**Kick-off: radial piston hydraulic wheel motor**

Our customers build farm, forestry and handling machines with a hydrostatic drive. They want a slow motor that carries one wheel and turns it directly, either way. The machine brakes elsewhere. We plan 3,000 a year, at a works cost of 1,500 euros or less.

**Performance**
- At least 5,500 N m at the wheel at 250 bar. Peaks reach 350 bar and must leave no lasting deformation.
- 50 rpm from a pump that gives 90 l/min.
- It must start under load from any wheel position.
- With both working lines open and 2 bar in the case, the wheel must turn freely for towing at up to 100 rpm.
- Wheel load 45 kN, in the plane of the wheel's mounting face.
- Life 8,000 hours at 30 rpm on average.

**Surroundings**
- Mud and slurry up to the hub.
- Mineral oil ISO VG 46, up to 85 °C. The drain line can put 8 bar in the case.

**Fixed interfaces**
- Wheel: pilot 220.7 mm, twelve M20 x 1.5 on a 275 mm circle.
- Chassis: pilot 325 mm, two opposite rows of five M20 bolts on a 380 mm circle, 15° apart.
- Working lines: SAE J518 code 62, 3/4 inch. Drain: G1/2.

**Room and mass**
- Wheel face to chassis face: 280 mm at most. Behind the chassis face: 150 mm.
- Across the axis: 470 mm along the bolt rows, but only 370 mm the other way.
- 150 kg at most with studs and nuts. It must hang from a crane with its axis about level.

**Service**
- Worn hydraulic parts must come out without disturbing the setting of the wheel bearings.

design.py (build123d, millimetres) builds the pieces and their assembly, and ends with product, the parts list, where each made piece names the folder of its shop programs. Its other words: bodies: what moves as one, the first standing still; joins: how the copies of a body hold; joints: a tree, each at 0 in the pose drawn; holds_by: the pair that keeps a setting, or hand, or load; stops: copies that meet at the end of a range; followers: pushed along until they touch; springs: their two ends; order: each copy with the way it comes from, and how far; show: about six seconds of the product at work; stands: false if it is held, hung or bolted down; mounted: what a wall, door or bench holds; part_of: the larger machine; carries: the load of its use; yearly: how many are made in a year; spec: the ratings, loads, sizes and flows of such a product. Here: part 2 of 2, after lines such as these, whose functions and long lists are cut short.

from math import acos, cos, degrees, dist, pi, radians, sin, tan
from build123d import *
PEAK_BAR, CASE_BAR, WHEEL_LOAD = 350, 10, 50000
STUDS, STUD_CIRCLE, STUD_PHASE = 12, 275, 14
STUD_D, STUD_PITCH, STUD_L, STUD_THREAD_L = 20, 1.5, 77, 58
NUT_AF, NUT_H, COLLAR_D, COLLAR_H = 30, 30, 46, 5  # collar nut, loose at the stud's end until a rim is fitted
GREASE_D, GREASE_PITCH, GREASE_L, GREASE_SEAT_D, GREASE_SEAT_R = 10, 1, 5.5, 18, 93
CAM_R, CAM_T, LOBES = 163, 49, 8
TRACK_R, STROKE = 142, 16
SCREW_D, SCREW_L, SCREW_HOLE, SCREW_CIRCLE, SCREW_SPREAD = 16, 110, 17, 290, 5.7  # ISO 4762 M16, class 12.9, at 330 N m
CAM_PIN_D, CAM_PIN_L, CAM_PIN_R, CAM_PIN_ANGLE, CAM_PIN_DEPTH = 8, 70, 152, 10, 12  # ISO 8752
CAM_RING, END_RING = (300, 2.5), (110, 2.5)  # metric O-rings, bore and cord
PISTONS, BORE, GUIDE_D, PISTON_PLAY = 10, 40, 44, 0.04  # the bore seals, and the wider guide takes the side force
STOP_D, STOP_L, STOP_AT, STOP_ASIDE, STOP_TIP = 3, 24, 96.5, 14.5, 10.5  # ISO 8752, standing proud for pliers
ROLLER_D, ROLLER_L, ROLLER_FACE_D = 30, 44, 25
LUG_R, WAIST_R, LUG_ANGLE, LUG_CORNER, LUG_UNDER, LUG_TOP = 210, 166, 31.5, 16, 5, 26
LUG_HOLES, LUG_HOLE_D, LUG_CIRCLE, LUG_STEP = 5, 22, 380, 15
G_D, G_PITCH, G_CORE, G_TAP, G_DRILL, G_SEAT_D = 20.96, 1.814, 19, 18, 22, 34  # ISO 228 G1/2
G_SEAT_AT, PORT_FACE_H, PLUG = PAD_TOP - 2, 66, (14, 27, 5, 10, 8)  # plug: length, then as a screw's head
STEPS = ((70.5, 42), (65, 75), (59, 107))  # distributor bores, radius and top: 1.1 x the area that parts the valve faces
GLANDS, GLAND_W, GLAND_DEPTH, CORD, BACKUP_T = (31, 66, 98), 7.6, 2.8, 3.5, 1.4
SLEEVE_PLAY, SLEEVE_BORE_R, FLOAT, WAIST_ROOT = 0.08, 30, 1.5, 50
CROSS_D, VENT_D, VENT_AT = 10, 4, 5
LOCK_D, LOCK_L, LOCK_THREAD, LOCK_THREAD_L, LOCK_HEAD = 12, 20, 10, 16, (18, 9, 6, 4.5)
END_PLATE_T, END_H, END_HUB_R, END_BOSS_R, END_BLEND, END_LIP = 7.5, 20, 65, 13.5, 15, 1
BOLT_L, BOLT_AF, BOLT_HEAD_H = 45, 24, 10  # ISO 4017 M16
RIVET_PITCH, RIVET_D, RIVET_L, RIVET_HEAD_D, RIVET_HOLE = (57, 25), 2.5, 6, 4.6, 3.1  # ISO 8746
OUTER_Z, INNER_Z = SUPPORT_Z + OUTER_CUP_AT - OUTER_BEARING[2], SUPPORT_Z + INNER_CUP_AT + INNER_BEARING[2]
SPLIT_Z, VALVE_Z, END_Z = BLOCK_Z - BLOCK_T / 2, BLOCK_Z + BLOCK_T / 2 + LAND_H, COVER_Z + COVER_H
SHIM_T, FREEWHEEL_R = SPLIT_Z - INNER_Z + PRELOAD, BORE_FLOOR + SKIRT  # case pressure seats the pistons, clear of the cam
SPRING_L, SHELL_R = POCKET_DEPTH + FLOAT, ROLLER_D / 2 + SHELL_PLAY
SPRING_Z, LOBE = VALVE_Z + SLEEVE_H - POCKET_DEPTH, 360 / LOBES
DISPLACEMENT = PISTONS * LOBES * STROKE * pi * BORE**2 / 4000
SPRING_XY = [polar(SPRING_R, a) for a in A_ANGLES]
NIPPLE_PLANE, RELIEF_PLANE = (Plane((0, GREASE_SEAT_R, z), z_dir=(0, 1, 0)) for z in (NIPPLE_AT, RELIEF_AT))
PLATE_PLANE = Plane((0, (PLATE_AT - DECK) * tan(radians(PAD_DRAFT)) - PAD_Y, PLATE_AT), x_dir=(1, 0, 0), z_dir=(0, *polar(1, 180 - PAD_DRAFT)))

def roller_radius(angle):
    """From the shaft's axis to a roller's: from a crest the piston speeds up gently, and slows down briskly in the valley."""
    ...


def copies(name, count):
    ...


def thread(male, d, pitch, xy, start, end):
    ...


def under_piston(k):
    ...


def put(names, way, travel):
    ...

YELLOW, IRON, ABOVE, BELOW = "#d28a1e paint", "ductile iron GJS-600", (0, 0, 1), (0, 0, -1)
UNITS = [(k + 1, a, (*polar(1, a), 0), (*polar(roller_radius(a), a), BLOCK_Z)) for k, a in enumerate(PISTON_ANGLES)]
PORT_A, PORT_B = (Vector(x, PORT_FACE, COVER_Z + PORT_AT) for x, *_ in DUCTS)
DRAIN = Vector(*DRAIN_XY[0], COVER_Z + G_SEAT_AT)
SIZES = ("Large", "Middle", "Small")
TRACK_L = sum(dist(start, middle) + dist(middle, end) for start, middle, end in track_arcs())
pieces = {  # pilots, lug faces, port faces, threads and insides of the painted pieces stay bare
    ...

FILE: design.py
    "Bearing shell": {"bought": "half bush 30 x 33 x 43.6, steel-backed sintered bronze and PTFE, ISO 3547-4 P1, wall within 0.02",
                      "material": "steel", "finish": "bronze"},
    "Dirt seal": {"bought": "cassette hub seal 130 x 160 x 14.5/16", "material": "rubber NBR", "finish": "black rubber"},
    "Dirt seal sleeve": {"bought": "cassette hub seal 130 x 160 x 14.5/16", "material": "stainless steel 304", "finish": "steel"},
    "Oil seal": {"bought": "shaft lip seal ISO 6194 95 x 120 x 12, 10 bar", "material": "rubber FKM", "finish": "brown rubber"},
    "Piston seal": {"bought": "piston seal ISO 7425-1 40 x 32.5 x 3.2, PTFE face on NBR", "material": "rubber NBR", "finish": "black rubber"},
    "Cam O-ring": {"bought": "O-ring %g x %g" % CAM_RING, "material": "rubber NBR", "finish": "black rubber"},
    "End O-ring": {"bought": "ORING %gx%g" % END_RING, "material": "rubber NBR"},
    **{f"{size} O-ring": {"bought": f"ORING {2 * r:g}x{CORD}", "material": "rubber NBR"} for size, (r, _) in zip(SIZES, STEPS)},
    **{f"{size} back-up ring": {"bought": f"scarf-cut back-up ring {2 * r:g} x {2 * (r + GLAND_DEPTH):g} x {BACKUP_T}",
                                "material": "PTFE", "finish": "white plastic", "flexible": True} for size, (r, _) in zip(SIZES, STEPS)},
    "Cam pin": {"bought": f"spring pin ISO 8752 {CAM_PIN_D} x {CAM_PIN_L}", "material": "spring steel", "finish": "blackened steel"},
    "Stop pin": {"bought": f"spring pin ISO 8752 {STOP_D} x {STOP_L}", "material": "spring steel", "finish": "blackened steel"},
    "Timing screw": {"bought": f"shoulder screw ISO 7379 {LOCK_D} x {LOCK_L}, class 12.9, with locking patch", "material": "steel", "finish": "blackened steel",
                     "threads": [thread(True, LOCK_THREAD, 1.5, (0, 0), -LOCK_L, -LOCK_L - LOCK_THREAD_L)]},
    **{name: {"bought": unit, "material": "steel", "finish": "zinc steel", "threads": [thread(True, GREASE_D, GREASE_PITCH, (0, 0), 0, -GREASE_L)]}
       for name, unit in (("Grease nipple", "grease nipple DIN 71412 A M10x1"), ("Grease relief", "grease relief fitting M10x1, opens at 0.3 bar"))},
    "Housing screw": {"bought": f"ISO4762 M{SCREW_D}x{SCREW_L}", "finish": YELLOW},
    "End screw": {"bought": f"ISO4017 M{SCREW_D}x{BOLT_L}", "finish": YELLOW},
    "Wheel stud": {"bought": f"knurled wheel stud M20x1.5 x {STUD_L}, class 10.9", "material": "steel", "finish": YELLOW,
                   "threads": [thread(True, STUD_D, STUD_PITCH, (0, 0), -STUD_L, STUD_THREAD_L - STUD_L)]},
    "Wheel nut": {"bought": "collar wheel nut M20x1.5, class 10, 30 across flats", "material": "steel", "finish": "blackened steel",
                  "threads": [thread(False, STUD_D, STUD_PITCH, (0, 0), COLLAR_H, NUT_H)]},
    "Filler plug": {"bought": "screw plug G1/2 with captive NBR seal", "material": "steel", "finish": YELLOW,  # seal undrawn
                    "threads": [thread(True, G_D, G_PITCH, (0, 0), 0, -PLUG[0])]},
    "Drive rivet": {"bought": f"grooved drive stud ISO 8746 {RIVET_D} x {RIVET_L}", "material": "steel", "finish": "brass"},
}

product = {
    "name": "Radial piston hydraulic wheel motor",
    "yearly": 3000,
    "part_of": "wheeled machine with hydrostatic drive",
    "pieces": pieces,
    "bodies": {  # the block floats on its splines, and the distributor holds it on the shim
        "housing": ["Valve cover-1"],
        "rotor": ["Shaft-1", "Cylinder block-1", "Outer bearing cone-1", "Inner bearing cone-1", "Shim-1", *copies("Half ring", 2),
                  "Dirt seal sleeve-1", *copies("Stop pin", PISTONS), *copies("Wheel stud", STUDS), *copies("Wheel nut", STUDS)],
        "distributor": ["Distributor-1", "Timing screw-1"],
        **{f"piston {n}": [f"Piston-{n}", f"Piston seal-{n}", f"Bearing shell-{n}"] for n, *_ in UNITS},
        **{f"roller {n}": [f"Roller-{n}"] for n, *_ in UNITS},
    },
    "joins": [
        *[[name, "Bearing support-1", "press"] for name in ("Outer bearing cup-1", "Inner bearing cup-1", "Dirt seal-1", "Oil seal-1")],
        *[[name, "Shaft-1", "press"] for name in ("Outer bearing cone-1", "Inner bearing cone-1", "Dirt seal sleeve-1", *copies("Wheel stud", STUDS))],
        *[[name, "Cylinder block-1", "press"] for name in copies("Stop pin", PISTONS)],
        *[[name, seat, "press"] for name in copies("Cam pin", 2) for seat in ("Cam ring-1", "Bearing support-1", "Valve cover-1")],
        *[[name, "Valve cover-1", "press"] for name in copies("Drive rivet", 4)],
    ],
    "joints": [
        {"name": "shaft", "type": "hinge", "on": "housing", "moves": "rotor", "at": [0, 0, OUTER_Z], "axis": ABOVE},
        {"name": "float", "type": "slide", "on": "housing", "moves": "distributor", "at": [0, 0, VALVE_Z], "axis": ABOVE, "range": [0, FLOAT]},
        *[{"name": f"stroke {n}", "type": "slide", "on": "rotor", "moves": f"piston {n}", "at": at, "axis": out, "holds_by": "load",
           "range": [end - roller_radius(a) for end in (FREEWHEEL_R, roller_radius(0))]} for n, a, out, at in UNITS],
        *[{"name": f"roll {n}", "type": "hinge", "on": f"piston {n}", "moves": f"roller {n}", "at": at, "axis": ABOVE} for n, a, out, at in UNITS],
    ],
    "stops": [{"joint": "float", "at": 0, "between": ["Distributor-1", "Cylinder block-1"]},
              {"joint": "float", "at": FLOAT, "between": ["Distributor-1", "Valve cover-1"]},
              *[{"joint": f"stroke {n}", "at": FREEWHEEL_R - roller_radius(a), "between": [f"Piston-{n}", "Cylinder block-1"]} for n, a, *_ in UNITS]],
    # oil, and no spring, holds each roller on the cam, which ends the outward stroke
    "followers": [{"joint": f"stroke {n}", "between": [f"Roller-{n}", "Cam ring-1"], "toward": 1} for n, *_ in UNITS],
    "springs": [{"copy": name, "from": ["distributor", [*xy, SPRING_Z]], "to": ["housing", [*xy, SPRING_Z + SPRING_L]]}
                for name, xy in zip(copies("Spring", LOBES), SPRING_XY)],
    "order": [
        {"put": ["Bearing support-1"]},
        put("Oil seal-1", ABOVE, 100), put("Inner bearing cup-1", ABOVE, 80), put("Outer bearing cup-1", BELOW, 80),
        {"group": "hub", "steps": [{"put": ["Shaft-1"]}, put(copies("Wheel stud", STUDS), ABOVE, 100),
                                   put(["Dirt seal-1", "Dirt seal sleeve-1"], ABOVE, 220), put("Outer bearing cone-1", ABOVE, 200)]},
        put("@hub", BELOW, 220), put("Inner bearing cone-1", ABOVE, 130), put("Shim-1", ABOVE, 90),
        *[{"put": [name], "path": [[side * 30, 0, 0], [0, 0, 80]]} for name, side in zip(copies("Half ring", 2), (1, -1))],
        put("Cam O-ring-1", ABOVE, 80), put("Cam ring-1", ABOVE, 80), put(copies("Cam pin", 2), ABOVE, 90),
        *[{"group": f"unit {n}", "steps": [{"put": [f"Piston-{n}"]}, put(f"Piston seal-{n}", -Vector(out), 20),
                                           put(f"Bearing shell-{n}", ABOVE, 50), put(f"Roller-{n}", ABOVE, 50)]} for n, a, out, at in UNITS],
        {"group": "block", "steps": [{"put": ["Cylinder block-1"]}, *[put(f"@unit {n}", out, 70) for n, a, out, at in UNITS],
                                     put(copies("Stop pin", PISTONS), ABOVE, 30)]},
        put("@block", ABOVE, 90),
        {"group": "sleeve", "steps": [{"put": ["Distributor-1"]}, put(copies("Spring", LOBES), ABOVE, 40)]},
        {"group": "valve", "steps": [
            {"put": ["Valve cover-1"]},
            *[put(f"{size} {ring}", BELOW, 130) for size in SIZES[::-1] for ring in ("back-up ring-2", "O-ring-1", "back-up ring-1")],
            put("@sleeve", BELOW, 130), put("Timing screw-1", ABOVE, 60), put("Cam O-ring-2", BELOW, 20)]},  # the ring is bedded in petroleum jelly
        put("@valve", ABOVE, 40), put(copies("Housing screw", 2 * LOBES), ABOVE, 130),
        put("End O-ring-1", ABOVE, 20), put("End cover-1", ABOVE, 20), put(copies("End screw", 4), ABOVE, 60),
        put("Filler plug-1", ABOVE, 70), put("Nameplate-1", PLATE_PLANE.z_dir, 20), put(copies("Drive rivet", 4), PLATE_PLANE.z_dir, 20),
        put(["Grease nipple-1", "Grease relief-1"], NIPPLE_PLANE.z_dir, 80), put(copies("Wheel nut", STUDS), BELOW, 40),
    ],
    "show": [{"move": {"shaft": 360, **{f"roll {n}": -360 * TRACK_L / (pi * ROLLER_D) for n, *_ in UNITS}}, "seconds": 6, "steady": True}],
    "stands": False,
    "mounted": ["Valve cover-1"],
    "carries": [{"on": ["Shaft-1"], "newtons": WHEEL_LOAD, "way": [0, 1, 0]}],
    "spec": {
        "size": [2 * LUG_R, 2 * WAIST_R, END_Z + END_H + BOLT_HEAD_H],
        "grams": 135500,
        "mates": [*[["Valve cover-1", "flange port 3/4 code 62", mouth, [0, 1, 0]] for mouth in (PORT_A, PORT_B)],
                  ["Valve cover-1", "G1/2 port", DRAIN, ABOVE],
                  ["Shaft-1", f"PCD {STUD_CIRCLE}"], ["Valve cover-1", f"PCD {LUG_CIRCLE}"]],
        "work": [{"drive": "shaft", "by": "fluid", "out": "stroke 1", "travel": STROKE}],
        "loads": [{"joint": "shaft", "newton_metres": round(DISPLACEMENT * PEAK_BAR / (20 * pi))},
                  {"in": "Cylinder block-1", "bar": PEAK_BAR}, {"in": "Valve cover-1", "bar": PEAK_BAR},
                  {"in": "Bearing support-1", "bar": CASE_BAR}],
        "flows": [{"of": "mineral oil", "bar": PEAK_BAR, "bore": CROSS_D, "in": PORT_A - Vector(0, 5, 0), "out": under_piston(1)},
                  {"of": "mineral oil", "bar": PEAK_BAR, "bore": CROSS_D, "in": under_piston(4), "out": PORT_B - Vector(0, 5, 0)},
                  {"of": "mineral oil", "bar": CASE_BAR, "in": [0, 0, END_Z - 5], "out": DRAIN - Vector(0, 0, 5)}],
    },
}
